**Background**

A kitchen supplier needs a built-in gas hob with four burners on a flat black glass surface, for households that fit a 60 cm hob into a standard worktop. Planned volume is 60,000 a year.

**Goals**

- One burner for a wok, at least 3.3 kW; two for everyday pans, at least 1.5 kW each; one for simmering, 1.0 kW within a tenth. Each turns down to 35 % of full flame or less.
- The cook lights a burner with one hand. If a flame dies, its gas shuts off by itself. Cooking must stay possible, and safe, in a power cut.
- A single knock or twist must not open the gas. Pressing a knob takes 30 N at most.
- Pans from 120 mm across stand on any burner. The left and the right half each carry 200 N of pans.
- Spills stay above the surface. Pan supports and burner tops lift off without tools.

**Constraints**

- Worktop opening 554 x 486 mm, worktop 28 to 38 mm thick. The hob covers the opening's edge by at least 15 mm all round and is no wider than 600 mm.
- Apart from hose and cord, nothing reaches more than 75 mm below the worktop's upper face.
- Mass 16 kg at most, so one fitter can lift it.
- Natural gas at 20 mbar, 37.8 MJ/m³. The connection is a G 1/2 outside thread with at least 10 mm free. Gas parts are tight at 150 mbar.
- Mains 230 V, 50 Hz, earthed, with cord and plug.
- A knob survives a 100 N press and a 2 N m twist.
- Parts directly over the flames reach 400 °C.
- Factory cost 95 euros at most.

---

**What the brief fixes**

The opening and the 600 mm limit fix the outline. I take 600 x 525 mm, which covers the edge by 23 mm at the sides and 19.5 mm at front and rear. Three loads matter: 200 N on each half, 100 N on a knob, and 2 N m on a knob.

**Where burners and knobs go**

1. *Knobs in a row at the front right.* A column at the side would take about 70 mm of width and bring the burners' centres from 302 to about 265 mm apart, so two 280 mm pans would collide. The row pushes the front right burner back to 201 mm from the one behind it, so the simmering burner goes there. The wok burner is front left.

2. *Knobs at 60 mm pitch.* Their wings reach 31 and 22 mm. At the tightest, with two neighbours at full flame, 7 mm remains.

3. *Two cast iron grates, 295 mm wide.* The right one is 414 mm long and ends behind the knobs. The left one is 504 mm long, with a slanted corner beside the first knob. With all 200 N in the middle of its longest bar (17 x 7 mm, 278 mm between feet), the stress is 200 x 278 / 4 / 139 = 100 MPa and the sag about 1.7 mm. The feet hold the bar 4 mm above the glass. With their friction alone, a shoved pan could push the outer feet, 10 mm from the hob's edge, off it and tip the grate. So eight aluminium stops, 20 mm across and 8 mm high, are bonded to the glass inside the grates' corners, with 1.5 mm of play. Pans of 200 N, shoved at a friction of 0.5, press a bar's lower edge against a stop with 100 N at most. That is 0.3 MPa of shear in the bond and 0.5 MPa of pull at its edge.

**Keeping spills out and stress off the glass**

4. *6 mm toughened glass.* At 8 mm it would weigh 1.4 kg more and use up nearly all of the 16 kg.

5. *Glass held between rubber.* It lies on foam tape in a stainless frame. At each burner an enamelled steel dish above and a galvanised backing below squeeze it between two silicone rings. Two M4 screws pull the dish to the burner cup. No metal touches the glass.

6. *Air from above.* Drawing burner air from the cabinet would make the flame depend on closed doors and drawers. Instead the head stands on feet on the cup's rim. Air enters under its skirt, drops into the cup and rises with the gas jet. At the wok the gap is about 370 mm², so half the air for 3.8 kW (0.48 l/s) enters at 1.3 m/s.

**Making the heat**

7. *Jets of 1.45, 0.95 and 0.72 mm.* At 20 mbar gas leaves at about 77 m/s. With a discharge coefficient of 0.85, each mm² of jet gives 0.85 x 77 x 37.8 = 2.47 kW. That is 4.1, 1.75 and 1.01 kW before losses in tap and tube.

8. *A double ring for the wok.* Its head has a centre crown and an outer ring, fed through four hollow bridges that a steel separator closes below. The centre takes the same cap as the simmering burner, which saves a tool. Wok and medium dishes share one pressed form for the same reason.

9. *Aluminium heads, steel caps.* Enamelled steel takes the 400 °C. The heads below are cooled by fresh mixture and can be die cast, with flame slots open at the top.

**A tap that fails shut without mains**

10. *Thermocouple and magnet.* Electronic valves would shut in a power cut and end the cooking. Here the flame's own current holds a sprung safety disc open. When the flame dies, the disc closes. The conical plug is a second shut-off in series.

11. *Everything on one axis.* Knob, spindle, push rod, plug, disc and magnet stand in line, so one press does it all:
   - The first 1.7 mm frees a steel pin from a notch, so opening takes a press and a turn.
   - The last 2 mm closes the ignition switch.
   - A 4.5 mm stroke takes up 2.5 mm of gap and lifts the disc 2.0 mm.

12. *Spring force.* The spring has a rate of 3.05 N/mm and is compressed 6.3 mm at full stroke, which gives 19 N. Disc and switch bring the press to about 23 N. The same spring seats the plug.

13. *Guidance.* The spindle is guided over 15.75 mm. With friction of 0.2 it would jam only if pressed 15.75 / 0.4 = 39 mm off centre, beyond the wings.

14. *Turning down.* The plug opens at a quarter turn. A tapering groove then throttles the gas, and at 160° only an adjustable bypass screw feeds the flame, set to about 30 %.

15. *Forged brass body.* A die-cast body could be cheaper, but pores opened by honing and drilling could leak.

**Pipework that a spanner or a hard press cannot twist**

16. *Steel rail, 16 x 1 mm, with saddle-clamped taps.* Pressing the tip of a knob's rear wing with 100 N turns its tap about the rail with 100 x (22 + 31) = 5.3 N m. A 5 mm spring pin stands in each rail port and takes 660 N at the tube's surface even without clamp friction, or 94 MPa in shear and about 310 MPa in bending where it crosses the seal's recess. Spring steel bears both.

17. *Inlet.* It is brazed to a 3 mm plate, and four M5 screws lead the hose nut's torque into the tray.

18. *Aluminium feed tubes, 7 x 1 mm*, with an olive and nut at each end.

**The case below the worktop**

19. *Tray of 0.6 mm galvanised steel, 544 x 478 mm.* With its screw heads it measures 550 x 484 mm. Raised seats carry the cups, and drained wells make room for the magnets. Twenty-seven 8 mm holes vent it.

20. *Four clamps with M6 jack screws.* On a thick worktop the screws hang lowest and use the depth allowance. The tray itself needs only 48 mm.

21. *One spark generator with four outputs* serves all burners, for cost.

**Making it at 60,000 a year**

- Grates: sand cast, drilled, enamelled.
- Tray, frame, dishes, backings, caps: blanked, drawn or pressed, with gentle steps; tray, frame, dishes and backings are pierced after forming. Dishes and caps are enamelled.
- Cups, heads, tap covers, saddle clamps, knob grips: die cast, with draft and even walls.
- Tap bodies: hot forged and machined, with the cone honed last.
- Plugs, spindles, bypass screws, injectors, nuts, inlet: turned from bar.
- Push rods: cold headed. Springs: coiled.
- Rail and feed tubes: cut and bent, one radius each. The rail is plated after brazing.
- Brackets, angles, clamps, inlet plate, separator: stamped.
- Knob skirts and striker washers: injection moulded. Seals and feet: compression moulded.
- Bought: glass, grate stops, magnet units, thermocouples, electrodes, switches, generator, terminal block, cord set, olives, O-rings, screws, tapes, sealant.

**Order of assembly**

1. Braze plug, brackets and inlet to the rail, and the plate to the inlet. Weld the clamp angles into the tray.
2. Build the taps, clamp them to the rail and screw the rail into the tray.
3. Join cups and taps with the feed tubes, screw the cups down, then fit injectors and probes, and push the thermocouples' plugs onto the magnets from below. Test for leaks.
4. Fit generator, terminal block, cord, earth and leads.
5. Lay on backings and lower seals. Tape the glass into the frame, seal its edge, bond on the grate stops with the same silicone, then lower it and screw it to the tray.
6. Add upper seals, spindle seals, dishes and knobs, then heads, caps and grates.
7. Set the low flames, each with its knob and spindle seal taken off. Fit the clamps from below at installation.

**Check against the brief**

- Wok and medium power: met by calculation. At a coefficient of 0.80 the jets give 3.8 and 1.65 kW before losses; about 3.7 kW should remain at the wok.
- Simmering burner: expected, but not yet shown. A 0.70 mm jet would give only 0.90 kW at 0.80, before losses, and just miss. The 0.72 mm jet has 0.407 mm² and gives 1.01 kW at 0.85 and 0.95 kW at 0.80, which leaves 5 % for losses. A jet 0.01 mm undersize takes 3 of these 5 %, so the coefficient must be measured on drilled injectors, and the jet's size settled by it, before release.
- Turn-down to 35 %: met by setting; to be confirmed on each burner.
- One-hand lighting, flame failure, power cut: met in principle. The disc meets its magnet after 2.0 mm of lift, and the stop pin could travel 0.6 mm further to take up tolerances; test the hold.
- Two movements to open: met, 1.7 mm press before any turn. Press force: met in the knob's middle, about 23 N, if the drag of the rod's O-ring and the sleeve's lip stays within the other 7 N; measure it. With friction of 0.2 in the guide it passes 30 N from about 9 mm off centre, so the wings miss it. The guide's friction and the spring's force must come down before release, and the model has neither change. Even with friction of 0.1, 30 N at the long wing's tip, 31 mm out, allows only 18 N in the middle, so about 14 N for the spring, less the drag of O-ring and lip. How the guide gets that friction has to be worked out; whether the softer spring still seats the plug, and always brings the knob back so that the disc can shut, is to be tested, as are the wings.
- 120 mm pans: met. Fingers that stayed outside the wok's ring cap would leave a 122 mm circle. So they pass 5 mm above the cap, end short of the inner flames and leave a 100 mm circle, as at the medium burners.
- 200 N on each half: the frame bars meet it by calculation if cast in EN-GJL-200, whose strength of about 200 MPa is twice their stress. The model says only "cast iron", so the grade must still be specified. The fingers, the cross bar and the glass under the inner feet are to be tested.
- Spills: to be tested. The seals are sized for 18 % squeeze, but dish and backing give, and I expect 8 to 10 % to remain.
- Lift-off parts: met. The stops keep the grates' feet on the glass, and nothing hooks under them, so the grates lift straight off. The stops' bond is to be tested hot.
- Opening, cover, width: met; at least 18 mm of cover with the hob pushed to one side, 600 mm wide.
- Worktop 28 to 38 mm: met; the clamps take 20 to 40 mm. Depth: met, 66 mm at 38 mm.
- Mass: met; the budget is 13.5 kg, and my higher estimate is 14.5 kg.
- G 1/2 thread: met, 12.6 mm, or 11.2 mm without its chamfer. Tightness at 150 mbar: to be tested.
- Mains: met, with an earth stud on the tray.
- Knob loads: the hardened stop pin sees about 325 N, or 570 MPa in bending, and holds, as its hardened steel bears over 1500 MPa. The cover's zinc notch, the knob's plastic socket, the bought magnet unit and the tray's thin wall at the rail's brackets are to be tested.
- 400 °C: enamelled steel caps and the grates' enamelled iron fingers suit it; to be tested.
- Cost: not costed; every piece and the assembly must be priced against the 95 euros before release. Shared caps and dish forms and the single generator serve it. The frame works against it, as its window wastes about 1.5 kg of stainless steel.

design.py (build123d, millimetres) builds the pieces and their assembly, and ends with product, the parts list, where each made piece names the folder of its shop programs. Its other words: bodies: what moves as one, the first standing still; joins: how the copies of a body hold; joints: a tree, each at 0 in the pose drawn; stops: copies that meet at the end of a range; followers: pushed along until they touch; springs: their two ends; cables: drawn only; order: each copy with the way it comes from, and how far; show: about six seconds of the product at work; stands: false if it is held, hung or bolted down; mounted: what a wall, door or bench holds; in_place: wound, tied or threaded where it sits; carries: the load of its use; yearly: how many are made in a year; spec: the ratings, loads, sizes and flows of such a product. Part 1 of 3:

FILE: design.py
"""Built-in four-burner gas hob on glass, with safety taps and spark ignition."""
from collections import namedtuple
from functools import cache
from math import cos, degrees, radians, sin, tan

from build123d import *


# Glass and frame
WIDTH, DEPTH, CORNER, HEIGHT = 600, 525, 12, 100
TOP, GLASS_T, RIM = 58, 6, 2
TAPE_T, FRAME_T, FRAME_LOW, FRAME_LIP, FRAME_PLAY, BEAD_H = 1, 0.8, 39, 4.5, 0.5, 5
LEDGE = TOP - GLASS_T - TAPE_T - FRAME_T
BURNER_HOLE, KNOB_HOLE = 86, 36
MARK_R, MARK_DEPTH = 30, 0.1

# Burners: radii of skirt, cap, crown, ring of probes and screws, and throat; flame ports; probe angles; jet; lift of the bypass screw for 30 % of full flame
Burner = namedtuple("Burner", "skirt cap crown ring throat ports probes jet bypass")
WOK = Burner(65.5, 26.5, 22.5, 31, 9, 16, (225, 45), 1.45, 0.9)  # 3.8 kW
MEDIUM = Burner(41, 35, 29.5, 31, 7, 24, (75, 105), 0.95, 0.3)  # 1.75 kW
SMALL = Burner(32.5, 26.5, 21, 22.5, 5.5, 16, (67.5, 112.5), 0.72, 0.15)  # 1 kW
BURNER_X, REAR_Y, WOK_Y, SMALL_Y = 151, 140, -101, -61
BURNERS = [(WOK, -BURNER_X, WOK_Y, 90), (MEDIUM, -BURNER_X, REAR_Y, 0), (MEDIUM, BURNER_X, REAR_Y, 0), (SMALL, BURNER_X, SMALL_Y, 0)]
DISH_R, DISH_T, DISH_STEP, DISH_BEND, CAP_BEND = 79, 0.8, (67, 70.5), 2.5, 2
SEAL_GAP, SEAL_SQUEEZE, WELL_GAP, DISH_Z, ENAMEL_ROOM = 3.2, 0.7, 1.5, TOP + 7, 0.5
BACKING_GAP, BACKING_STEP = 0.9, (69, 70.6)  # the step centres the lower seal
CUP_TOP, PLATEAU, BACKING_Z = DISH_Z - DISH_T, DISH_Z + DISH_T, TOP - GLASS_T - DISH_T
SKIRT_Z, CROWN_Z, CAP_T, RING_LIP = 4, 19.5, 1.5, 4  # above the plateau
RING_IN, RING_OUT, BRIDGE_W, BRIDGE_Z, BAND_W, BAND_H = 40.5, 58.5, 27, 14, 10.4, 1.2
LUG_W, LUG_L, LUG_ANGLES = 2.8, 3.8, (0, 90, 180, 258.5, 281.5)
FLAME_W, FLAME_H, THROAT_Z, HEAD_WALL, RING_PORTS = 1.7, 5, -18, 2.2, (28, 36)
TUNNEL_W, TUNNEL_Z, SLIT_W = 6.4, BRIDGE_Z - 0.7, 1.6
DUCT_END, DUCT_SCREW, SEPARATOR_T, SEPARATOR_HOLE = 50, 39.5, 0.6, 24.2
PILLAR_D, PILLAR_ANGLES = 6.6, (0, 90, 180, 256.5, 283.5)
CUP_WALL, CUP_FOOT, EAR_W, EAR_T, GATE_PAD = 2.4, 11, 11, 7, (5, 2.8)
CUP_RIM, RIB_T, LEAD_IN, FOOT_W, KEY_ANGLE, M4_TAP, M4_DRILL = PLATEAU + 0.5, 4.4, (3.5, 4.5), 5.4, 135, 8.6, 10
JET_Z, JET_THREAD, JET_TAP, JET_ROOT = 39, (6, 0.75), 8.8, 4.9
JET_SHANK, JET_HEX, JET_AF, JET_BORE, JET_DEPTH, JET_RELIEF = 7.5, 4.5, 7, 3, 9.5, 1.4
PROBE_D, COLLAR_D, COLLAR_T, PROBE_TAIL, LEAD_SLOT = 5, 7, 2, 17, 3.6

# Grates, each about its own centre line, with z from the underside of its frame
GRATE_HALF, GRATE_END, GRATE_SHORT, GRATE_SLANT = 147.5, 252, -162, 30
BAR_W, BAR_T, FINGER_W, FINGER_H, STUB, CROSS_Y = 17, 7, 8, 10, 48, 30
FOOT_H, FOOT_PEG, FOOT_DEPTH = 4, 5, 3.5
STOP_D, STOP_H, STOP_PLAY = 20, 8, 1.5
GRATE_H = HEIGHT - TOP - FOOT_H
OPENINGS = {WOK: (50, 80), MEDIUM: (50, 60), SMALL: (40, 40)}  # burner centre to finger tips, and to the stubs

# Knobs
KNOB_X, KNOB_Y = [55 + 60 * i for i in range(4)], -201.5
SKIRT_D, SKIRT_LOW, HUB_D, HUB_LOW, WING_Z, KNOB_TOP, BUTTON_D = 41, 66, 26, 80, 86, 93, 15.5
WINGS = ((0, 31, 8.2), (180, 22, 7.6))  # direction, reach, diameter at the end
STEM_D, STEM_LOW, SPINDLE_TOP, KEY_D, KEY_FLAT, KEY_TOP = 10, 78, 87.5, 21.8, 9.8, 89.2
JAW_H, SLIT_H, JAW_GRIP, SOCKET_PLAY, SEAL_ROOF = 3, 8, 0.04, 0.2, TOP + 4.5

# Taps, each about its spindle, with z as in the hob
TAP_LOW, SEAT_Z, OUTLET_Z, TAP_TOP, TAP_D, TAP_T = 10, 26.5, 34, 46, 18, 14
RELIEF_Z, RELIEF_D, CONE_Z, CONE_R, CONE_ANGLE, GREASE = 27.5, 10.5, 29, 5, 5, 0.02
SADDLE_Y, OUTLET_Y, SEAL_Y, SEAL_D, PASSAGE, OUTLET_D, THROAT_Y = -20.5, 30, -11.5, 10.5, 4.5, 3.5, 8.5
SPIGOT_D, SPIGOT_L, SPIGOT_DEPTH, RAIL_PORT = 5, 8, 3.5, 5.2
MAGNET_THREAD, MAGNET_TAP, COVER_SCREW, SADDLE_SCREW = (14, 1), 7, 12.5, 11
MAGNET_LOW, TERMINAL_D, ELBOW_Z, ELBOW_Y = TAP_LOW - 3.5, 3.4, 3.5, 8
SADDLE_GAP, SADDLE_T, M3_TAP, M3_DRILL, M3_CLEAR = 2.5, 8.5, 6.2, 7.2, 3.4
PLUG_LOW, PLUG_CONE, PLUG_TOP, PLUG_NECK, PLUG_SLOT = 28.5, 40, 53.2, 10, 2.6
HOLLOW_D, HOLLOW_Z, GLAND_D, GLAND_Z, POCKET_D, POCKET_Z = 6, 35.8, 5.5, 36.6, 7.4, 38.4
MAIN_PORT, PORT_ANGLE, GROOVE_Z, GROOVE_W, GROOVE_SAW = 3, 8, OUTLET_Z + 0.5, 0.8, 6
GROOVE = ((-2, 1.4), (-26, 0.5), (-50, 0))  # angles round the plug, and the metering groove's depth there
BYPASS_R, BYPASS_ANGLE, BYPASS_BOSS, BYPASS_THREAD, BYPASS_BORE, BYPASS_TOP = 16, 140, 5, (4, 0.5), 4.8, TAP_TOP - 1.2
BORE_DEPTH, BYPASS_TAP, CHAMBER_DEPTH, NEEDLE_DEPTH, NEEDLE_SEAT = 5.5, 9.2, 11.1, 13.6, 1.5
CROSS_D, CROSS_IN, CROSS_OUT, BALL_D, CROSS_PAD = 1.9, OUTLET_Z + 1.5, OUTLET_Z - 1.2, 2, 2
NEEDLE_ANGLE, NEEDLE_ROOT, NEEDLE_HEAD, NEEDLE_RELIEF, NEEDLE_GLAND, NEEDLE_SLOT = 10, 3.3, 3.8, 1.2, (3.15, 1.4), 1
FULL, LOW, STROKE, NOTCH, DISC_LIFT = 90, 160, 4.5, 1.7, 2  # with the tap on and the knob let go, the push rod stands clear of the safety disc
SPRING_Z, SPRING_L, SPRING_FREE, SPRING_D, SPRING_WIRE = POCKET_Z + 0.5, 10, 11.8, 6.5, 0.7
ROD_D, ROD_HEAD, ROD_TIP = 3, 1, SEAT_Z + STROKE - DISC_LIFT
SPINDLE_LOW, PIN_Z, PIN_D, PIN_HOLE = SPRING_Z + SPRING_L + ROD_HEAD, 52.5, 2.5, 2.48
SLOT_Z = PIN_Z - STROKE - PIN_D / 2 - 0.6  # the magnet ends the stroke, so the pin stays off the slot's floor
FLANGE_TOP, CEILING, NECK_TOP = TAP_TOP + 3, PIN_Z + PIN_D / 2, 69.5  # the spindle is guided from the ceiling to the neck's top
JOURNAL_D, JOURNAL_PLAY, SHOULDER_Z = 7, 0.06, NECK_TOP + STROKE + 1
SPINDLE_D, SPINDLE_CHAMFER, FLAT_Y, FLAT_Z = 6, 0.4, 1.6, STEM_LOW - 0.2  # the usual 6 x 4.6 D shaft of a gas tap
STRIKER_D, STRIKER_Z, STRIKER_BORE, STRIKER_T, SLEEVE_D, CLIP_GROOVE = 28, 60.5, 6.1, 1, 13.8, (5, 0.75)
SWITCH_X, SWITCH_L, SWITCH_LOW, SWITCH_TABS = 13, 26, TAP_TOP - 7, (1.5, 5.5)
SWITCH_SCREWS, SWITCH_PUSH, SWITCH_TRAVEL = [(SWITCH_X, -6.5), (SWITCH_X, 6.5)], 2, 3.5  # the magnet ends the stroke with travel left in the switch

# Gas lines
RAIL_D, RAIL_WALL, RAIL_BEND, RAIL_Z, RAIL_OFFSET = 16, 1, 32, 24, 22
RAIL_Y, RAIL_END, RAIL_SEAT, RAIL_PLUG = KNOB_Y - RAIL_OFFSET, 252, RAIL_D + 0.1, (RAIL_D - 2 * RAIL_WALL - 0.1, 3)
BRACKET_X, BRACKET_T, BRACKET_H, BRACKET_SCREW, BRACKET_FOOT, BRACKET_TIP = (-100, 198), 1.5, 25, 11, 18, 12
BRACKET_RISE = 7  # the bracket's screw stands above the rail, so that its point passes the tube
INLET, INLET_D, INLET_BORE, INLET_SHOULDER, INLET_TOP = (-219, 195), 26, 13, 18.6, 42
INLET_NECK, INLET_SPIGOT, INLET_HOLE, INLET_PLATE_T = 18.2, 21.1, 21.2, 3
INLET_SCREWS = [(x, y) for x in (-19, 19) for y in (-7.5, 7.5)]
G_HALF = (20.955, 1.814)  # G 1/2 B, ISO 228
TUBE_D, TUBE_WALL, TUBE_BEND, SOCKET_D, FEED_Z = 7, 1, 24, 7.1, 29
INLET_DEPTH, INLET_SOCKET, INLET_RELIEF = FEED_Z + 5, 8, 3
UNION, UNION_TAP, UNION_SEAT, UNION_SOCKET = (12, 1), 8.5, 10, 16  # depths from the port's face
NUT_IN, NUT_OUT, NUT_HEX, NUT_AF, NUT_ROOT, NUT_BORE = 7, 7, 5, 13, 10.6, TUBE_D + 0.2
M3, M4, M5, M6 = (3, 0.5), (4, 0.7), (5, 0.8), (6, 1)
POINT = tan(radians(31))  # slope of a drill's point
OLIVE_CONE, OLIVE_D, CONE_MOUTH = 60, 9.6, 9.2  # the olive sits between two cones of this included angle
OLIVE_SLOPE, CONE_DEPTH = tan(radians(OLIVE_CONE / 2)), UNION_SEAT + (UNION[0] - UNION[1] - CONE_MOUTH) / 2 * POINT

# Tray, for a worktop opening of 554 x 486
TRAY_W, TRAY_D, TRAY_CORNER, TRAY_T, TRAY_LOW, TRAY_TOP = 544, 478, 25, 0.6, 5, 47.5
SEAT_RISE, SLOPE, PILOT, CLEAR, M4_CLEAR, M5_CLEAR = 10, 30, 2.7, 4, 4.5, 5.5
FLOOR, SEAT_TOP = TRAY_LOW + TRAY_T, TRAY_LOW + TRAY_T + SEAT_RISE
BRACKET_WALL = TRAY_T - TRAY_D / 2 - RAIL_Y
CORD, GENERATOR, TERMINAL, EARTH = (222, 50), (30, 40), (150, 15), (190, 0)
GENERATOR_EAR, TERMINAL_EAR, CORD_D, CORD_HOLE = 46, 19, 5.8, 11  # cord 3 x 0.5 mm2
CLAMP_X, CLAMP_Y, CLAMP_T, JACK, JACK_L, CLAMP_PLATE, COUNTERSINK = 145, 228.5, 4, 23.5, 25, (70, 18, 4, -3.5), 9
ANGLE_WALL, ANGLE_TIP, ANGLE_LEG, ANGLE_W, ANGLE_BEND = CLAMP_Y + TRAY_T - TRAY_D / 2, 41, 28, 30, 2
NUT_COLLAR, ANGLE_HOLE = 6, 6.1  # the collar of a weld nut DIN 929 M4, and its hole
INLET_PLATE = (52, 32, 8, 0)
VENT_D, VENT_X, VENT_Y, VENT_Z, DRIVER_HOLE, WELL_D, WELL_HOLE = 8, range(-80, 81, 20), (85, 105), 32, 7, 40, 17.5
EMBOSSES = [*[(x, y, 72, 72, SEAT_RISE) for _, x, y, _ in BURNERS], (*INLET, 92, 70, SEAT_RISE), (*CORD, 64, 64, SEAT_RISE),
            (0, 207, 220, 20, 2.5), (-50, -178, 130, 20, 2.5), *[(x, KNOB_Y, WELL_D, WELL_D, -TRAY_LOW) for x in KNOB_X]]  # x, y, length, width, rise


def outline(corners):
    """A polygon; a corner's third value is its radius."""
    with BuildSketch() as s:
        Polygon([corner[:2] for corner in corners], align=None)
        for u, v, radius in (corner for corner in corners if len(corner) == 3):
            fillet(s.vertices().sort_by_distance((u, v, 0))[0], radius)
    return s.sketch


def turned(profile):
    """A solid of revolution about Z, from (radius, z) corners."""
    with BuildPart() as p:
        with BuildSketch(Plane.XZ):
            add(outline(profile))
        revolve()
    return p.part


def cone(d0, d1, z0, z1):
    return turned([(0, z0), (d0 / 2, z0), (d1 / 2, z1), (0, z1)])


def rod(d, z0, z1):
    return cone(d, d, z0, z1)


def ring(inner, outer, z0, z1):
    return turned([(inner / 2, z0), (outer / 2, z0), (outer / 2, z1), (inner / 2, z1)])


def drilled(d, depth):
    """A drilled hole from z = 0 downward, with its point."""
    return turned([(0, 0), (d / 2, 0), (d / 2, -depth), (0, -depth - d / 2 * POINT)])


def tapped(size, tap, depth):
    """A tapped hole from z = 0 downward; size is the thread's diameter and pitch."""
    with BuildPart() as p:
        add([rod(size[0], -tap, 0), drilled(size[0] - size[1], depth)])
    return p.part


def hexagon(flats, z0, z1):
    with BuildPart() as p:
        with BuildSketch(Plane.XY.offset(z0)):
            RegularPolygon(flats / 2, 6, major_radius=False)
        extrude(amount=z1 - z0)
    return p.part


def d_post(d, flat, z0, z1, taper=0):
    """A post with one flat, on its +Y side."""
    with BuildPart() as p:
        with BuildSketch(Plane.XY.offset(z0)):
            Circle(d / 2)
            with Locations((0, flat + d / 2)):
                Rectangle(d, d, mode=CUT)
        extrude(amount=z1 - z0, taper=taper)
    return p.part


def pan(w, d, corner, z0, z1, edge=0):
    """A block with round corners, and a radius along its lower edge."""
    with BuildPart() as p:
        with BuildSketch(Plane.XY.offset(z0)):
            RectangleRounded(w, d, corner)
        extrude(amount=z1 - z0)
        if edge:
            fillet(p.edges().group_by(Axis.Z)[0], edge)
    return p.part


def pressing(line, t, radius):
    """A round sheet piece: line is its underside from the middle outward, radius that of its bends."""
    with BuildPart() as p:
        with BuildSketch(Plane.XZ):
            with BuildLine():
                FilletPolyline(line, radius=radius)
                offset(amount=t, side=Side.LEFT)
            make_face()
        revolve()
    return p.part


def polar(r, angle):
    return r * cos(radians(angle)), r * sin(radians(angle))


def facing(x, y, z, way):
    return Plane((x, y, z), z_dir=way).location


UP, DOWN, REAR, FRONT = (0, 0, 1), (0, 0, -1), (0, 1, 0), (0, -1, 0)
BASE = (Align.CENTER, Align.CENTER, Align.MIN)
CUT, DIAGONALS = Mode.SUBTRACT, (45, 135, 225, 315)


# ---------------------------------------------------------------- glass, frame and tray
def glass_pane():
    with BuildPart() as p:
        add(pan(WIDTH - 2 * RIM, DEPTH - 2 * RIM, CORNER - RIM, TOP - GLASS_T, TOP))
        chamfer(p.edges().group_by(Axis.Z)[-1], 0.6)
    return p.part


def make_glass():
    with BuildPart() as p:
        add(glass_pane())
        with Locations([(x, y, TOP) for _, x, y, _ in BURNERS]):
            Hole(BURNER_HOLE / 2)
        with Locations([(x, KNOB_Y, TOP) for x in KNOB_X]):
            Hole(KNOB_HOLE / 2)
        with BuildSketch(*[Plane((x, KNOB_Y, TOP), REAR, UP) for x in KNOB_X]):  # the knobs' scales: off, full, falling, low
            with Locations((MARK_R, 0)):
                Circle(1.3)
            for angle, length in ((FULL, 3.5), (LOW, 2.5)):
                with PolarLocations(MARK_R, 1, angle):
                    Ellipse(1.2, length)
            with BuildLine(mode=Mode.PRIVATE) as scale_line:
                CenterArc((0, 0), MARK_R, FULL + 11, LOW - FULL - 19)
            SlotArc(scale_line.edge(), 1.6)
        extrude(amount=-MARK_DEPTH, mode=CUT)
    return p.part


def make_edge_seal():
    """A bead of silicone fills the joint between the glass and the frame's rim"""
    with BuildPart() as p:
        add(pan(WIDTH - 2 * FRAME_T, DEPTH - 2 * FRAME_T, CORNER - FRAME_T, TOP - BEAD_H, TOP))
        add(glass_pane(), mode=CUT)
    return p.part


def make_tape(inset, width, z, t):
    with BuildPart() as p:
        with BuildSketch(Plane.XY.offset(z)):
            RectangleRounded(WIDTH - 2 * inset, DEPTH - 2 * inset, CORNER)
            RectangleRounded(WIDTH - 2 * (inset + width), DEPTH - 2 * (inset + width), CORNER, mode=CUT)
        extrude(amount=t)
    return p.part


def wall_screws():
    """Where the tray is screwed to the frame: two screws in each long wall, one in each short one."""
    z = FRAME_LOW + 5
    return [*[facing(x, s * TRAY_D / 2, z, (0, s, 0)) for s in (-1, 1) for x in (-BURNER_X, BURNER_X)],
            *[facing(s * TRAY_W / 2, 0, z, (s, 0, 0)) for s in (-1, 1)]]


def frame_form(t, top):
    """The frame's outer form (t = 0) or its inner one (t = the sheet)."""
    inset = TRAY_T + FRAME_PLAY + t
    with BuildPart() as p:
        add(pan(WIDTH - 2 * t, DEPTH - 2 * t, CORNER - t, LEDGE + t, top, 2.4 - t))
        add(pan(TRAY_W - 2 * inset, TRAY_D - 2 * inset, TRAY_CORNER - inset, FRAME_LOW + t, LEDGE + t, 3.2 - t))
        fillet(p.faces().filter_by(Plane.XY).sort_by(Axis.Z)[1].inner_wires()[0].edges(), 2.4 + t)
    return p.part


def frame_window():
    inset = TRAY_T + FRAME_LIP
    return TRAY_W - 2 * inset, TRAY_D - 2 * inset, TRAY_CORNER - inset


def make_frame():
    with BuildPart() as p:
        add(frame_form(0, TOP))
        add(frame_form(FRAME_T, TOP), mode=CUT)
        add(pan(*frame_window(), FRAME_LOW, LEDGE), mode=CUT)
        with Locations(wall_screws()):
            Hole(PILOT / 2, 3)
    return p.part


def tray_form(t, top):
    """The tray's outer form (t = 0) or its inner one (t = the sheet)."""
    with BuildPart() as p:
        add(pan(TRAY_W - 2 * t, TRAY_D - 2 * t, TRAY_CORNER - t, TRAY_LOW + t, top, 3.6 - t))
        for x, y, length, width, rise in EMBOSSES:
            shift = t if rise > 0 else -t
            grow = 2 * shift * tan(radians(SLOPE / 2))
            with BuildSketch(Plane((x, y, TRAY_LOW + t), (1, 0, 0), UP if rise > 0 else DOWN)):
                SlotOverall(length + grow, width + grow)
            extrude(amount=abs(rise), taper=90 - SLOPE, mode=CUT if rise > 0 else Mode.ADD)
            for z, radius in ((0, 4 - shift), (rise, 4 + shift)):
                level = p.edges().filter_by_position(Axis.Z, TRAY_LOW + t + z - 0.01, TRAY_LOW + t + z + 0.01)
                fillet([e for e in level if abs(e.center().X - x) < length / 2 + 1 and abs(e.center().Y - y) < width / 2 + 1], radius)
    return p.part


def floor_holes():
    """x, y, z and diameter of each hole in the tray's seats, floor and wells. The wells drain, and open the way to the magnets."""
    seats = [*[(place.position.X, place.position.Y, M4_CLEAR) for place in cup_screws()], (*INLET, INLET_HOLE + 1), *[(INLET[0] + x, INLET[1] + y, M5_CLEAR) for x, y in INLET_SCREWS], (*CORD, CORD_HOLE)]
    floor = [(*EARTH, M4_CLEAR), *[(x, y, CLEAR) for x, y in unit_screws()], *[(place.position.X, place.position.Y, M4_CLEAR) for place in clamp_places()],
             *[(x, y, VENT_D) for x in VENT_X for y in VENT_Y]]
    wells = [(x, KNOB_Y, WELL_HOLE) for x in KNOB_X]
    return [(x, y, z, d) for holes, z in ((seats, SEAT_TOP), (floor, FLOOR), (wells, TRAY_T)) for x, y, d in holes]


def side_holes():
    """Diameters and places of the holes in the tray's walls: for screws, for a driver at each saddle screw, and vents."""
    return {CLEAR: wall_screws() + bracket_screws(),
            DRIVER_HOLE: [facing(x, -TRAY_D / 2, RAIL_Z + s * SADDLE_SCREW, FRONT) for x in KNOB_X for s in (-1, 1)],
            VENT_D: [facing(x, TRAY_D / 2, VENT_Z, REAR) for x in VENT_X]}

def bracket_screws():
    return [facing(x + BRACKET_SCREW, -TRAY_D / 2, RAIL_Z + BRACKET_RISE, FRONT) for x in BRACKET_X]


def unit_screws():
    return [(x + s * ear, y) for (x, y), ear in ((GENERATOR, GENERATOR_EAR), (TERMINAL, TERMINAL_EAR)) for s in (-1, 1)]


def clamp_places():
    """Two at the front and two at the rear, clear of the cabinet's sides; X points outward."""
    return [Rot(0, 0, turn) * Pos(CLAMP_Y, side, TRAY_LOW - CLAMP_T) for turn in (-90, 90) for side in (-CLAMP_X, CLAMP_X)]


def make_tray():
    with BuildPart() as p:
        add(tray_form(0, TRAY_TOP))
        add(tray_form(TRAY_T, TRAY_TOP), mode=CUT)
        add([Pos(x, y) * rod(d, z - 1, z + 1) for x, y, z, d in floor_holes()], mode=CUT)
        for d, places in side_holes().items():
            with Locations(places):
                Hole(d / 2, 2)
    return p.part

def plate(length, width, corner, shift, holes, t):
    """A flat stamping, its middle at x = shift, with holes (x, y, d)."""
    with BuildPart() as p:
        with BuildSketch():
            with Locations((shift, 0)):
                RectangleRounded(length, width, corner)
            for x, y, d in holes:
                with Locations((x, y)):
                    Circle(d / 2, mode=CUT)
        extrude(amount=t)
    return p.part


def angle_bracket(wall, tip, foot, width, bend, d):
    """Its web lies on x = 0, from y = wall to tip, with a hole at the origin; its foot lies on the wall."""
    t = BRACKET_T
    with BuildPart() as p:
        with BuildSketch():
            add(outline([(0, wall, bend + t), (foot, wall), (foot, wall + t), (t, wall + t, bend), (t, tip), (0, tip)]))
        extrude(amount=width / 2, both=True)
        with Locations(Plane.YZ):
            Hole(d / 2)
    return p.part


def make_clamp_angle():
    """Welded into the tray's corner, it takes the clamp's screw and heel, and leads their load into the wall."""
    return angle_bracket(ANGLE_WALL, ANGLE_TIP, ANGLE_LEG, ANGLE_W, ANGLE_BEND, ANGLE_HOLE)


def make_worktop_clamp():
    """Its M6 jack screw bears under a worktop 20 to 40 thick, and its long heel under the tray."""
    with BuildPart() as p:
        add(plate(*CLAMP_PLATE, [(JACK, 0, M6[0])], CLAMP_T))
        with Locations(facing(0, 0, 0, DOWN)):
            CounterSinkHole(M4_CLEAR / 2, COUNTERSINK / 2, counter_sink_angle=90)
    return p.part


# ---------------------------------------------------------------- grates
def rib(side):
    """A grate's finger along X: a tapered section with flared roots, cut to the given side view."""
    with BuildPart() as p:
        with BuildSketch(Plane.YZ):
            root = FINGER_W / 2
            add(outline([(0, BAR_T - 1), (root + 3, BAR_T - 1), (root + 3, BAR_T), (root, BAR_T, 2.5), (root - 0.8, GRATE_H, 1.2), (0, GRATE_H)]))
            mirror(about=Plane.YZ)
        extrude(amount=2 * GRATE_HALF, both=True)
        with BuildSketch(Plane.XZ):
            add(outline(side))
        extrude(amount=FINGER_W, both=True, mode=Mode.INTERSECT)
    return p.part


@cache
def finger(length, post=BAR_W - 1.5):
    """A finger on its post; x = 0 is the frame's outer edge."""
    low, top = GRATE_H - FINGER_H, GRATE_H + 0.2
    return rib([(1, BAR_T - 1), (post, BAR_T - 1), (post - 0.7, low, 8), (length, low + 2, 1.5), (length - 0.3, top, 2), (1.9, top, 3)])


def cross_bar():
    """It runs from side to side on two posts, and dips between the stubs."""
    low, top, end = GRATE_H - FINGER_H - 1, GRATE_H + 0.2, GRATE_HALF
    half = [(end - BAR_W + 2.2, low, 8), (end - BAR_W + 1.5, BAR_T - 1), (end - 1, BAR_T - 1), (end - 1.9, top, 3), (end - STUB, top), (end - STUB - 3, GRATE_H - 1.5)]
    return rib(half + [(-x, *rest) for x, *rest in half[::-1]])


def grate_outline(front):
    if front is SMALL:
        return [(-GRATE_HALF, GRATE_SHORT), (GRATE_HALF, GRATE_SHORT), (GRATE_HALF, GRATE_END), (-GRATE_HALF, GRATE_END)]
    cut = (GRATE_END + GRATE_SHORT) * tan(radians(GRATE_SLANT))
    return [(-GRATE_HALF, -GRATE_END), (GRATE_HALF - cut, -GRATE_END), (GRATE_HALF, GRATE_SHORT), (GRATE_HALF, GRATE_END), (-GRATE_HALF, GRATE_END)]


def grate_feet(front):
    """One at every corner, and one under each end of the cross bar."""
    corners = [(x, y - BAR_W / 2 * (1 if y > 0 else -1)) for x, y in grate_outline(front)]
    return [(x - BAR_W / 2 * (1 if x > 0 else -1), y) for x, y in [*corners, (-GRATE_HALF, CROSS_Y), (GRATE_HALF, CROSS_Y)]]


def grate_casting(front):
    """The left grate (front = WOK) or the right one (front = SMALL)."""
    front_y, edge = WOK_Y if front is WOK else SMALL_Y, grate_outline(front)[0][1]
    with BuildPart() as p:
        with BuildSketch() as frame:
            Polygon(grate_outline(front), align=None)
            offset(amount=-BAR_W, kind=Kind.INTERSECTION, mode=CUT)
            fillet(frame.vertices(), 4)
        extrude(amount=BAR_T, taper=2)
        fillet(p.edges().group_by(Axis.Z)[-1], 0.7)
        for burner, centre in ((MEDIUM, REAR_Y), (front, front_y)):
            tip, pitch = OPENINGS[burner]
            for y, length in ((centre - pitch, STUB), (centre, GRATE_HALF - tip), (centre + pitch, STUB)):
                add(Pos(-GRATE_HALF, y) * finger(length))
                inset = (GRATE_SHORT - y + FINGER_W) * tan(radians(GRATE_SLANT)) if y < GRATE_SHORT else 0
                add(Pos(GRATE_HALF - inset, y) * Rot(0, 0, 180) * (finger(length - inset, BAR_W - 5) if inset else finger(length)))
        rear_tip, front_tip = OPENINGS[MEDIUM][0], OPENINGS[front][0]
        add(Pos(0, GRATE_END) * Rot(0, 0, -90) * finger(GRATE_END - REAR_Y - rear_tip))
        add(Pos(0, edge) * Rot(0, 0, 90) * finger(front_y - front_tip - edge))
        add(Pos(0, CROSS_Y) * cross_bar())
        start, end, low = front_y + front_tip, REAR_Y - rear_tip, GRATE_H - FINGER_H
        add(Rot(0, 0, 90) * rib([(start, low + 2, 1.5), (CROSS_Y, low - 0.5), (end, low + 2, 1.5), (end - 0.3, GRATE_H + 0.2, 2), (start + 0.3, GRATE_H + 0.2, 2)]))
    return p.part


def make_grate(front):
    with BuildPart() as p:
        add(grate_casting(front))
        with Locations([facing(x, y, 0, DOWN) for x, y in grate_feet(front)]):
            add(drilled(FOOT_PEG, FOOT_DEPTH), mode=CUT)
    return p.part


def grate_stops(front):
    """One inside each end of the two side bars, bonded to the glass: the grate can't slide off, but lifts off."""
    inset = BAR_W + STOP_PLAY + STOP_D / 2
    return [(x - inset * (1 if x > 0 else -1), y - inset * (1 if y > 0 else -1)) for x, y in grate_outline(front) if abs(x) == GRATE_HALF]


def make_grate_stop():
    r = STOP_D / 2
    return turned([(0, 0), (r, 0), (r, STOP_H - 1), (r - 1, STOP_H), (0, STOP_H)])


def make_grate_foot():
    return turned([(0, -FOOT_H), (4, -FOOT_H), (4.5, 0), (FOOT_PEG / 2 + 0.3, 0), (FOOT_PEG / 2 + 0.25, FOOT_DEPTH - 0.8), (2, FOOT_DEPTH - 0.2), (0, FOOT_DEPTH - 0.2)])


# ---------------------------------------------------------------- burners
def bowl(b):
    return b.ring - 7.5


def cup_face(b):
    return bowl(b) + UNION_SOCKET + 1


def burner_places():
    return [Pos(x, y) * Rot(0, 0, turn) for _, x, y, turn in BURNERS]


def cup_screws():
    return [place * facing(s * CUP_FOOT, 0, SEAT_TOP - TRAY_T, DOWN) for place in burner_places() for s in (-1, 1)]


def dish_line(b):
    rim, well, band = DISH_R - DISH_T, TOP + WELL_GAP, TOP + SEAL_GAP
    return [(0, DISH_Z), (b.ring + 8, DISH_Z), (50, well), (DISH_STEP[0], well), (DISH_STEP[1], band), (rim, band), (rim, band - DISH_BEND - 0.2)]


def backing_line(b):
    """It lies on the cup and reaches under the glass, which the dish's screws clamp between two seals"""
    rim, well, band = DISH_R - DISH_T, BACKING_Z - BACKING_GAP, BACKING_Z - SEAL_GAP
    return [(0, CUP_TOP), (b.ring + 8.7, CUP_TOP), (b.ring + 9.2, well), (BACKING_STEP[0], well), (BACKING_STEP[1], band), (rim, band), (rim, band - DISH_BEND - 0.2)]


def dish_holes(b, enamel=0):
    """For the cup's rim, the screws and the probes."""
    return [(0, 0, 2 * (bowl(b) + CUP_WALL) + 0.8), *[(s * b.ring, 0, M4_CLEAR + enamel) for s in (-1, 1)], *[(*polar(b.ring, a), PROBE_D + 0.5 + enamel) for a in b.probes]]


def make_dish(b, line=dish_line, enamel=ENAMEL_ROOM):
    with BuildPart() as p:
        add(pressing(line(b), DISH_T, DISH_BEND))
        add([Pos(x, y) * rod(d, TOP, HEIGHT) for x, y, d in dish_holes(b, enamel)], mode=CUT)
    return p.part


def make_backing(b):
    return make_dish(b, backing_line, 0)


def make_dish_seal():
    """Drawn free; it is squeezed by 18 %."""
    return turned([(71.7, 0), (74.7, 0), (73.6, SEAL_GAP + SEAL_SQUEEZE), (72.8, SEAL_GAP + SEAL_SQUEEZE)])


def olive_cone(z):
    """Its mouth lies at z, and it narrows downward."""
    return turned([(0, z), (CONE_MOUTH / 2, z), (0, z - CONE_MOUTH / 2 / OLIVE_SLOPE)])


def union_port(depth):
    """The M12 x 1 port of a feed tube, from z = 0 downward, and its passage to that depth."""
    with BuildPart() as p:
        add([tapped(UNION, UNION_TAP, UNION_SEAT), olive_cone(-CONE_DEPTH), drilled(SOCKET_D, UNION_SOCKET), drilled(PASSAGE, depth)])
    return p.part


def cup_pin(b):
    """The core that the slide draws out of the inlet."""
    length = cup_face(b) - 4
    return facing(0, -cup_face(b), FEED_Z, FRONT) * turned([(0, 0), (5.2, 0), (4.6, 0.4 - UNION_SEAT), (3.3, -UNION_SEAT - 1.5), (3, -UNION_SOCKET + 0.5), (2.05, -UNION_SOCKET - 0.5), (1.4, -length), (0, -length)])


def cup_ear_pins(b):
    probe = [(0, CUP_TOP - EAR_T), (PROBE_D / 2 + 0.1, CUP_TOP - EAR_T), (PROBE_D / 2 + 0.35, CUP_TOP - COLLAR_T), (COLLAR_D / 2 + 0.1, CUP_TOP - COLLAR_T), (COLLAR_D / 2 + 0.25, CUP_TOP), (0, CUP_TOP)]
    return [*[Pos(*polar(b.ring, a)) * turned(probe) for a in b.probes], *[Pos(s * b.ring, 0) * cone(2.5, 3.2, CUP_TOP - EAR_T, CUP_TOP) for s in (-1, 1)]]


def cup_casting(b):
    """Its rim stands up through the dish, and carries and earths the head."""
    r, low, guide = bowl(b), FEED_Z - CUP_WALL / 2, b.throat + HEAD_WALL
    with BuildPart() as p:
        add(turned([(0, low), (r + CUP_WALL - 1.1, low), (r + CUP_WALL, CUP_TOP), (r + CUP_WALL - 0.1, CUP_RIM), (0, CUP_RIM)]))
        for angle in (0, 180, *b.probes):  # ears for the dish's screws and the probes
            with BuildSketch(Plane((0, 0, CUP_TOP), (*polar(1, angle), 0), DOWN)):
                with Locations(((b.ring + r - 3) / 2, 0)):
                    SlotCenterToCenter(b.ring - r + 3, EAR_W)
            extrude(amount=EAR_T, taper=2)
        add(block(b.ring + EAR_W / 2, b.probes[1:], EAR_W, LEAD_SLOT, CUP_TOP - EAR_T, CUP_TOP), mode=CUT)  # the thermocouple's seat is a fork: its lead, with the plug on, goes in from the side
        with Locations((b.ring + EAR_W / 2 - 1, 0, CUP_TOP - GATE_PAD[1] / 2)):
            Box(3, *GATE_PAD)
        ribs = block(r, DIAGONALS, 2 * (r - guide + 0.3), RIB_T, low + 1, PLATEAU, 2)  # they guide the head's throat
        add(turned([(0, low + CUP_WALL), (r - 1.1, low + CUP_WALL, 1), (r, CUP_RIM), (0, CUP_RIM)]) - ribs, mode=CUT)
        add(cone(2 * guide, 2 * (guide + LEAD_IN[0] + 0.8), PLATEAU - LEAD_IN[1] - 1, PLATEAU), mode=CUT)  # their tops slope inward
        if b is WOK:
            with BuildSketch(Plane.XY.offset(CUP_TOP)):  # the notch for the head's key
                with PolarLocations(r, 1, KEY_ANGLE):
                    Rectangle(8, FOOT_W - 0.2)
            extrude(amount=CUP_RIM - CUP_TOP, taper=-15, mode=CUT)
        add(Pos(0, 0, FEED_Z) * Rot(90, 0, 0) * turned([(0, -3), (4.4, -2), (4.4, r - 6), (8.6, r - 2), (8.2, cup_face(b)), (0, cup_face(b))]))
        add(turned([(0, FEED_Z - 4.6), (3.5, FEED_Z - 4.6), (5.5, FEED_Z), (5, JET_Z), (0, JET_Z)]))
        with Locations((-CUP_FOOT, 0), (CUP_FOOT, 0)):
            add(cone(8, 8.8, SEAT_TOP, low + 0.5))
            add(cone(3.2, 2.5, SEAT_TOP, SEAT_TOP + M4_DRILL - 1), mode=CUT)
        add([cup_pin(b), cone(3.6, 4.8, FEED_Z - 1.5, JET_Z), *cup_ear_pins(b)], mode=CUT)
    return p.part


def make_cup(b):
    with BuildPart() as p:
        add(cup_casting(b))
        add(facing(0, -cup_face(b), FEED_Z, FRONT) * union_port(cup_face(b) - 1), mode=CUT)
        add(Pos(0, 0, JET_Z) * tapped(JET_THREAD, JET_TAP, JET_Z - FEED_Z), mode=CUT)
        add([facing(s * CUP_FOOT, 0, SEAT_TOP, DOWN) * tapped(M4, M4_TAP, M4_DRILL) for s in (-1, 1)], mode=CUT)
        with Locations((-b.ring, 0, CUP_TOP), (b.ring, 0, CUP_TOP)):
            Hole(M4[0] / 2, EAR_T + 1)
    return p.part


def make_injector(b):
    with BuildPart() as p:
        add(hexagon(JET_AF, 0, JET_HEX))
        r, root = JET_THREAD[0] / 2, JET_ROOT / 2
        add(turned([(0, -JET_SHANK), (root, -JET_SHANK), (r, r - root - JET_SHANK), (r, -JET_RELIEF), (root, -JET_RELIEF), (root, 0), (0, 0)]))
        add(facing(0, 0, -JET_SHANK, DOWN) * drilled(JET_BORE, JET_DEPTH), mode=CUT)
        add(rod(b.jet, 0, JET_HEX), mode=CUT)
    return p.part


def throat_radius(b, z):
    return b.throat + (z - THROAT_Z) * tan(radians(2))


def flame_ports(count, start, end, depth=FLAME_H):
    """Slots in a crown, open at the top."""
    with BuildPart() as p:
        with BuildSketch(Plane.XY.offset(CROWN_Z)):
            with PolarLocations((start + end) / 2, count):
                Rectangle(end - start, FLAME_W + 0.4)
        for slot in p.pending_faces[:]:
            extrude(-slot, amount=depth, taper=4.5)
    return p.part


def block(r, angles, length, width, z0, z1, taper=3):
    """Radial blocks with their middles at r, which narrow from z0 to z1."""
    with BuildPart() as p:
        for angle in angles:
            with BuildSketch(Plane((*polar(r, angle), z0), (*polar(1, angle), 0), UP if z1 > z0 else DOWN)):
                Rectangle(length, width)
            extrude(amount=abs(z1 - z0), taper=taper)
    return p.part


def cap_lugs(b):
    """Four lugs between the ports reach out to the cap's rim, and centre it"""
    a, start, end = 45 - 180 / b.ports, b.crown - 0.7, b.cap - CAP_T
    return block((start + end) / 2, (a, -a, 180 + a, 180 - a), end - start, LUG_W, 9.6, CROWN_Z - 1.2)


def head_pins(b):
    """The throat, and the niches in which the probes stand before a port; in the wok head, the slit that leads the flame from the hub to the outer ports."""
    throat = cone(2 * b.throat, 2 * throat_radius(b, CROWN_Z), THROAT_Z, CROWN_Z)
    if b is WOK:
        return [throat, block((b.crown + 1 + DUCT_END) / 2, [270], DUCT_END - b.crown - 2, SLIT_W, TUNNEL_Z, BRIDGE_Z - HEAD_WALL)]
    return [throat, *[Pos(*polar(b.ring, a)) * cone(6.6, 7.8, SKIRT_Z, CROWN_Z) for a in b.probes]]


def make_head(b):
    crown, floor, rim = b.crown, 12, bowl(b) + CUP_WALL + 0.4
    with BuildPart() as p:
        with Locations([polar(b.ring, a) for a in b.probes]):
            add(cone(12, 11.4, floor - 1, CROWN_Z))
        add(rod(2 * crown - 1, 0, CROWN_Z), mode=Mode.INTERSECT)
        add(turned([(0, THROAT_Z), (b.throat + HEAD_WALL, THROAT_Z), (throat_radius(b, floor) + HEAD_WALL, floor - HEAD_WALL, 1), (crown - 1.5, floor - HEAD_WALL, 3),
                    (b.skirt - 2, SKIRT_Z), (b.skirt, SKIRT_Z), (b.skirt - 0.1, SKIRT_Z + 1.2), (crown + 0.3, floor), (crown, CROWN_Z), (crown - 2.6, CROWN_Z), (crown - 3.1, floor, 0.8),
                    (b.throat + 6, floor), (b.throat + 3, floor + 1.5), (0, floor + 1.5)]))
        add(block((b.throat + 1 + rim) / 2, DIAGONALS, rim - b.throat - 1, 3, floor - 1, CUP_RIM - PLATEAU, 2.5))  # fins stand on the cup's rim; the primary air passes between them
        add(cap_lugs(b))
        add(flame_ports(b.ports, b.ring - 8, crown + 1.5), mode=CUT)
        add(head_pins(b), mode=CUT)
    return p.part


def arch(width, top, radius, start, end):
    """A bridge or a duct of the wok head, along X."""
    with BuildPart() as p:
        with BuildSketch(Plane.XY.offset(SKIRT_Z)):
            with Locations(((start + end) / 2, 0)):
                Rectangle(end - start, width)
        extrude(amount=top - SKIRT_Z, taper=3)
        fillet(p.edges().filter_by(Axis.X).group_by(Axis.Z)[-1], radius)
    return p.part


def separator_screws():
    return [polar(DUCT_SCREW, angle) for angle in PILLAR_ANGLES]


def wok_ducts():
    with BuildPart() as p:
        with PolarLocations(0, 4):
            add(arch(BRIDGE_W - 2 * HEAD_WALL, BRIDGE_Z - HEAD_WALL, 3, WOK.throat + 6, DUCT_END))
        with Locations(separator_screws()):  # pillars
            add(cone(PILLAR_D, PILLAR_D + 0.8, SKIRT_Z, BRIDGE_Z), mode=CUT)
    return p.part

def wok_head_casting():
    """A tunnel runs along one bridge and on under the ring cap, from a port of the hub to the outer crown."""
    hub, inner, outer, seat = WOK.crown, RING_IN + RING_LIP, RING_OUT - RING_LIP, bowl(WOK) + CUP_WALL / 2
    with BuildPart() as p:
        with PolarLocations(0, 4):
            add(arch(BRIDGE_W, BRIDGE_Z, 5, WOK.throat + 5, inner + 1))
        add(arch(BAND_W, BRIDGE_Z + BAND_H, 0.6, hub - 1, inner + 1), rotation=(0, 0, -90))
        add(block((inner + outer) / 2 - 0.2, [270], outer - inner - 0.6, BAND_W + 1.2, SKIRT_Z, CROWN_Z))  # the tunnel's walls across the ring
        add(block(RING_IN - 0.2 - LUG_L / 2, LUG_ANGLES, LUG_L, LUG_W, BRIDGE_Z - 1, CROWN_Z - 0.5))  # lugs centre the ring cap
        add(cone(2 * hub + 1, 2 * hub, SKIRT_Z, CROWN_Z))
        add(cone(2 * WOK.cap, 2 * WOK.cap - 0.6, SKIRT_Z, BRIDGE_Z - 0.5))  # the spark jumps 4 to this bare collar
        add(cap_lugs(WOK))
        add(cone(2 * hub - 5.6, 2 * hub - 4.4, SKIRT_Z, CROWN_Z), mode=CUT)
        add(turned([(inner - 0.6, SKIRT_Z), (outer, SKIRT_Z), (outer + 0.4, 9.6, 0.6), (WOK.skirt - 2.5, SKIRT_Z), (WOK.skirt, SKIRT_Z), (WOK.skirt - 0.1, SKIRT_Z + 1.2),
                    (outer + 0.3, 12.5), (outer, CROWN_Z), (outer - 2.2, CROWN_Z), (outer - 2.8, SKIRT_Z + HEAD_WALL, 1), (inner + 2.4, SKIRT_Z + HEAD_WALL, 1), (inner + 1.8, CROWN_Z), (inner, CROWN_Z)]))
        add(wok_ducts(), mode=CUT)
        add(turned([(0, THROAT_Z), (WOK.throat + HEAD_WALL, THROAT_Z), (throat_radius(WOK, SKIRT_Z) + HEAD_WALL, SKIRT_Z), (throat_radius(WOK, SKIRT_Z) + HEAD_WALL - 0.3, 12), (0, 12)]))
        with BuildSketch(Plane.XY.offset(SKIRT_Z)):  # ribs that carry the throat
            with PolarLocations((WOK.throat + hub) / 2, 4, 45):
                Rectangle(hub - WOK.throat - 1, 2.6)
        extrude(amount=7, taper=3)
        add(block(seat, DIAGONALS, CUP_WALL + 0.4, FOOT_W, SKIRT_Z, CUP_RIM - PLATEAU))  # feet stand on the cup's rim
        add(block(seat, [KEY_ANGLE], CUP_WALL + 0.4, FOOT_W, SKIRT_Z, CUP_TOP - PLATEAU))  # one is the key, and drops into its notch
        with PolarLocations(outer - 2.2, 4, 45):  # these end just above the dish, and catch the head if it is tipped
            add(cone(3, 3.8, TOP + WELL_GAP + 0.8 - DISH_Z, SKIRT_Z))
        add(flame_ports(WOK.ports, hub - 4, hub + 1.5), mode=CUT)
        add(flame_ports(RING_PORTS[0], inner - 1.5, inner + 3.5, FLAME_H - 2), mode=CUT)
        add(flame_ports(RING_PORTS[1], outer - 4, outer + 1.5), mode=CUT)
        add(block((hub + outer + 3) / 2, [270], outer - hub + 1.4, TUNNEL_W, CROWN_Z, TUNNEL_Z), mode=CUT)
        add(head_pins(WOK), mode=CUT)
    return p.part


def make_wok_head():
    with BuildPart() as p:
        add(wok_head_casting())
        add([facing(x, y, SKIRT_Z, DOWN) * tapped(M3, M3_TAP, M3_DRILL) for x, y in separator_screws()], mode=CUT)
    return p.part


def separator_outline():
    """A cross, whose inside corners are cut off to close the centre chamber."""
    end, side, hub = DUCT_END + 2, BRIDGE_W / 2, WOK.crown - 3.5
    return [tuple(Vector(corner).rotate(Axis.Z, 90 * i))[:2] for i in range(4) for corner in ((end, -side), (end, side), (hub, side), (side, hub))]


def make_separator():
    with BuildPart() as p:
        with BuildSketch() as cross:
            Polygon(separator_outline(), align=None)
            fillet(cross.vertices(), 1.5)
            Circle(SEPARATOR_HOLE / 2, mode=CUT)
            with Locations(separator_screws()):
                Circle(M3_CLEAR / 2, mode=CUT)
        extrude(amount=SEPARATOR_T)
    return p.part


def cap_line(outer, inner=0):
    """The cap's underside: its rim turns down over the head's lugs."""
    drop = -CAP_BEND - 0.2
    start = [(inner + CAP_T, drop), (inner + CAP_T, 0)] if inner else [(0, 0)]
    return [*start, (outer - CAP_T, 0), (outer - CAP_T, drop)]


def make_cap(outer, inner=0):
    return pressing(cap_line(outer, inner), CAP_T, CAP_BEND)


def make_electrode():
    with BuildPart() as p:
        add(turned([(0, -PROBE_TAIL), (PROBE_D / 2, -PROBE_TAIL), (PROBE_D / 2, 14), (1.8, 15.5), (0.8, 15.5), (0.8, 18), (0, 18)]))
        add(rod(COLLAR_D, -COLLAR_T, 0))
    return p.part


def make_thermocouple():
    with BuildPart() as p:
        add(turned([(0, -PROBE_TAIL), (PROBE_D / 2, -PROBE_TAIL), (PROBE_D / 2, 10), (1.6, 11), (1.6, 15), (0.6, 18.5), (0, 18.5)]))
        add(rod(COLLAR_D, -COLLAR_T, 0))
    return p.part

# ---------------------------------------------------------------- gas lines
def rail_path():
    x, y = INLET
    return [(RAIL_END, RAIL_Y, RAIL_Z), (x, RAIL_Y, RAIL_Z), (x, y - 130, RAIL_Z), (x, y - 70, FEED_Z), (x, y - 5.5, FEED_Z)]


def cup_port(i):
    b = BURNERS[i][0]
    return burner_places()[i] * facing(0, -cup_face(b), FEED_Z, FRONT)


def tap_port(i):
    return facing(KNOB_X[i], KNOB_Y + OUTLET_Y, OUTLET_Z, REAR)


def tube_path(i):
    """From tap i to its cup; it sinks between its first two bends."""
    turn = KNOB_Y + OUTLET_Y + 28
    corners = [[(KNOB_X[0], turn), (-10, WOK_Y)],
               [(KNOB_X[1], turn), (-BURNER_X, REAR_Y - 80)],
               [(KNOB_X[2], turn), (105, turn + 35), (105, 45), (BURNER_X, REAR_Y - 63)],
               [(KNOB_X[3], turn), (BURNER_X, SMALL_Y - 59)]][i]
    start, end = ((port(i) * Pos(0, 0, 0.2 - UNION_SOCKET)).position for port in (tap_port, cup_port))
    return [tuple(start), (*corners[0], OUTLET_Z), *[(x, y, FEED_Z) for x, y in corners[1:]], tuple(end)]


def bent_tube(path, d, wall, radius):
    with BuildPart() as p:
        with BuildLine() as line:
            FilletPolyline(path, radius=radius)
        with BuildSketch(Plane(path[0], z_dir=Vector(path[1]) - Vector(path[0]))):
            Circle(d / 2)
            Circle(d / 2 - wall, mode=CUT)
        sweep(path=line.wire())
    return p.part


def make_feed_tube(i):
    return bent_tube(tube_path(i), TUBE_D, TUBE_WALL, TUBE_BEND)


def make_rail():
    with BuildPart() as p:
        add(bent_tube(rail_path(), RAIL_D, RAIL_WALL, RAIL_BEND))
        add([facing(x, RAIL_Y, RAIL_Z, REAR) * rod(RAIL_PORT, 0, RAIL_D) for x in KNOB_X], mode=CUT)
    return p.part


def make_rail_plug():
    return rod(RAIL_PLUG[0], 0, RAIL_PLUG[1])


def make_rail_bracket():
    """Its web stands across the rail; its foot lies on the tray's front wall."""
    with BuildPart() as p:
        add(angle_bracket(BRACKET_WALL, BRACKET_TIP, BRACKET_FOOT, BRACKET_H, BRACKET_T, RAIL_SEAT))
        with Locations(facing(BRACKET_SCREW, BRACKET_WALL, BRACKET_RISE, FRONT)):
            Hole(PILOT / 2, 2 * BRACKET_T)
    return p.part


def make_inlet():
    r, root, neck = G_HALF[0] / 2, INLET_NECK / 2, SEAT_TOP - INLET_RELIEF
    with BuildPart() as p:
        add(turned([(0, 0), (root, 0), (r, r - root), (r, neck), (root, neck), (root, SEAT_TOP), (INLET_SPIGOT / 2, SEAT_TOP), (INLET_SPIGOT / 2, INLET_SHOULDER),
                    (INLET_D / 2, INLET_SHOULDER), (INLET_D / 2, INLET_TOP), (0, INLET_TOP)]))
        add(facing(0, 0, 0, DOWN) * drilled(INLET_BORE, INLET_DEPTH), mode=CUT)
        add(facing(0, -INLET_D / 2, FEED_Z, FRONT) * drilled(RAIL_SEAT, INLET_SOCKET), mode=CUT)
    return p.part


def make_inlet_plate():
    """Brazed on the inlet's spigot, it leads the torque of the hose's nut into the tray by four M5 screws."""
    return plate(*INLET_PLATE, [(0, 0, INLET_HOLE), *[(x, y, M5[0]) for x, y in INLET_SCREWS]], INLET_PLATE_T)


def make_tube_nut():
    """z = 0 is the port's face; the cone in its tip presses the olive onto its seat."""
    r, root, bore = UNION[0] / 2, NUT_ROOT / 2, NUT_BORE / 2
    with BuildPart() as p:
        add(hexagon(NUT_AF, NUT_OUT - NUT_HEX, NUT_OUT))
        add(turned([(0, -NUT_IN), (root, -NUT_IN), (r, r - root - NUT_IN), (r, 0), (root, 0), (root, NUT_OUT - NUT_HEX), (0, NUT_OUT - NUT_HEX)]))
        add([rod(2 * bore, -NUT_IN, NUT_OUT), Rot(180, 0, 0) * olive_cone(NUT_IN)], mode=CUT)
    return p.part


def make_olive():
    r, nose, crest = TUBE_D / 2, TUBE_D / 2 + 0.2, OLIVE_D / 2
    flank = [(v, (CONE_MOUTH / 2 - v) / OLIVE_SLOPE) for v in (nose, crest)]
    seat, nut = [(v, -CONE_DEPTH - z) for v, z in flank], [(v, z - NUT_IN) for v, z in flank[::-1]]
    return turned([(r, seat[0][1]), *seat, *nut, (r, nut[1][1])])


# ---------------------------------------------------------------- taps
def cone_d(z):
    return 2 * (CONE_R + (z - CONE_Z) * tan(radians(CONE_ANGLE)))


def bypass_place():
    return polar(BYPASS_R, BYPASS_ANGLE)


def tap_forging(stock=0.8):
    """Parted in the plane of spindle, inlet and outlet."""
    low, top, front, end = TAP_LOW - stock, TAP_TOP + stock, SADDLE_Y - stock, OUTLET_Y + stock
    x, y = bypass_place()
    with BuildPart() as p:
        with BuildSketch(Plane.YZ) as web:
            Polygon((front - 0.4, low - 0.4), (0, low - 0.4), (0, OUTLET_Z), (COVER_SCREW + 5, OUTLET_Z), (COVER_SCREW + 5, top + 0.4), (front - 0.4, top + 0.4), align=None)
            fillet(web.vertices(), 2)
        extrude(amount=TAP_T / 2, taper=4)
        fillet(p.edges().group_by(Axis.X)[-1], 1)
        mirror(about=Plane.YZ)
        add(turned([(0, low - 0.8), (TAP_D / 2, low), (TAP_D / 2, top), (0, top + 0.8)]))
        add(facing(0, 0, OUTLET_Z, REAR) * turned([(0, 0), (8.5, 0), (8.5, end), (0, end + 0.6)]))
        with BuildSketch(Plane((0, y - CROSS_PAD / 2, (top + 1.2 + CONE_Z) / 2), REAR, (-1, 0, 0))):  # the boss of the bypass screw, padded in front over the slanted drilling
            Rectangle(2 * BYPASS_BOSS + 1.6 + CROSS_PAD, top + 1.2 - CONE_Z)
        extrude(amount=BYPASS_BOSS - x, taper=3)
        fillet(p.edges().group_by(Axis.X)[0].filter_by(Axis.Z), BYPASS_BOSS - 0.6)
    return p.part


def cross_holes():
    """Mouth and depth of the two drillings of the bypass: from the cone to above the needle's seat, and from below it to the outlet. A ball plugs each."""
    x, y = bypass_place()
    return [(facing(x, y, z, (*polar(1, angle), 0)) * Pos(0, 0, BYPASS_BOSS), BYPASS_BOSS + reach) for z, angle, reach in ((CROSS_IN, BYPASS_ANGLE, BYPASS_R - 4), (CROSS_OUT, 180, -x - 0.6))]


def cone_profile(stock=0):
    """The plug's seat from the top down, and the relief into which the plug runs out."""
    return [(cone_d(TAP_TOP) / 2 - stock, TAP_TOP), (CONE_R - stock, CONE_Z), (RELIEF_D / 2, CONE_Z - 0.7), (RELIEF_D / 2, RELIEF_Z)]
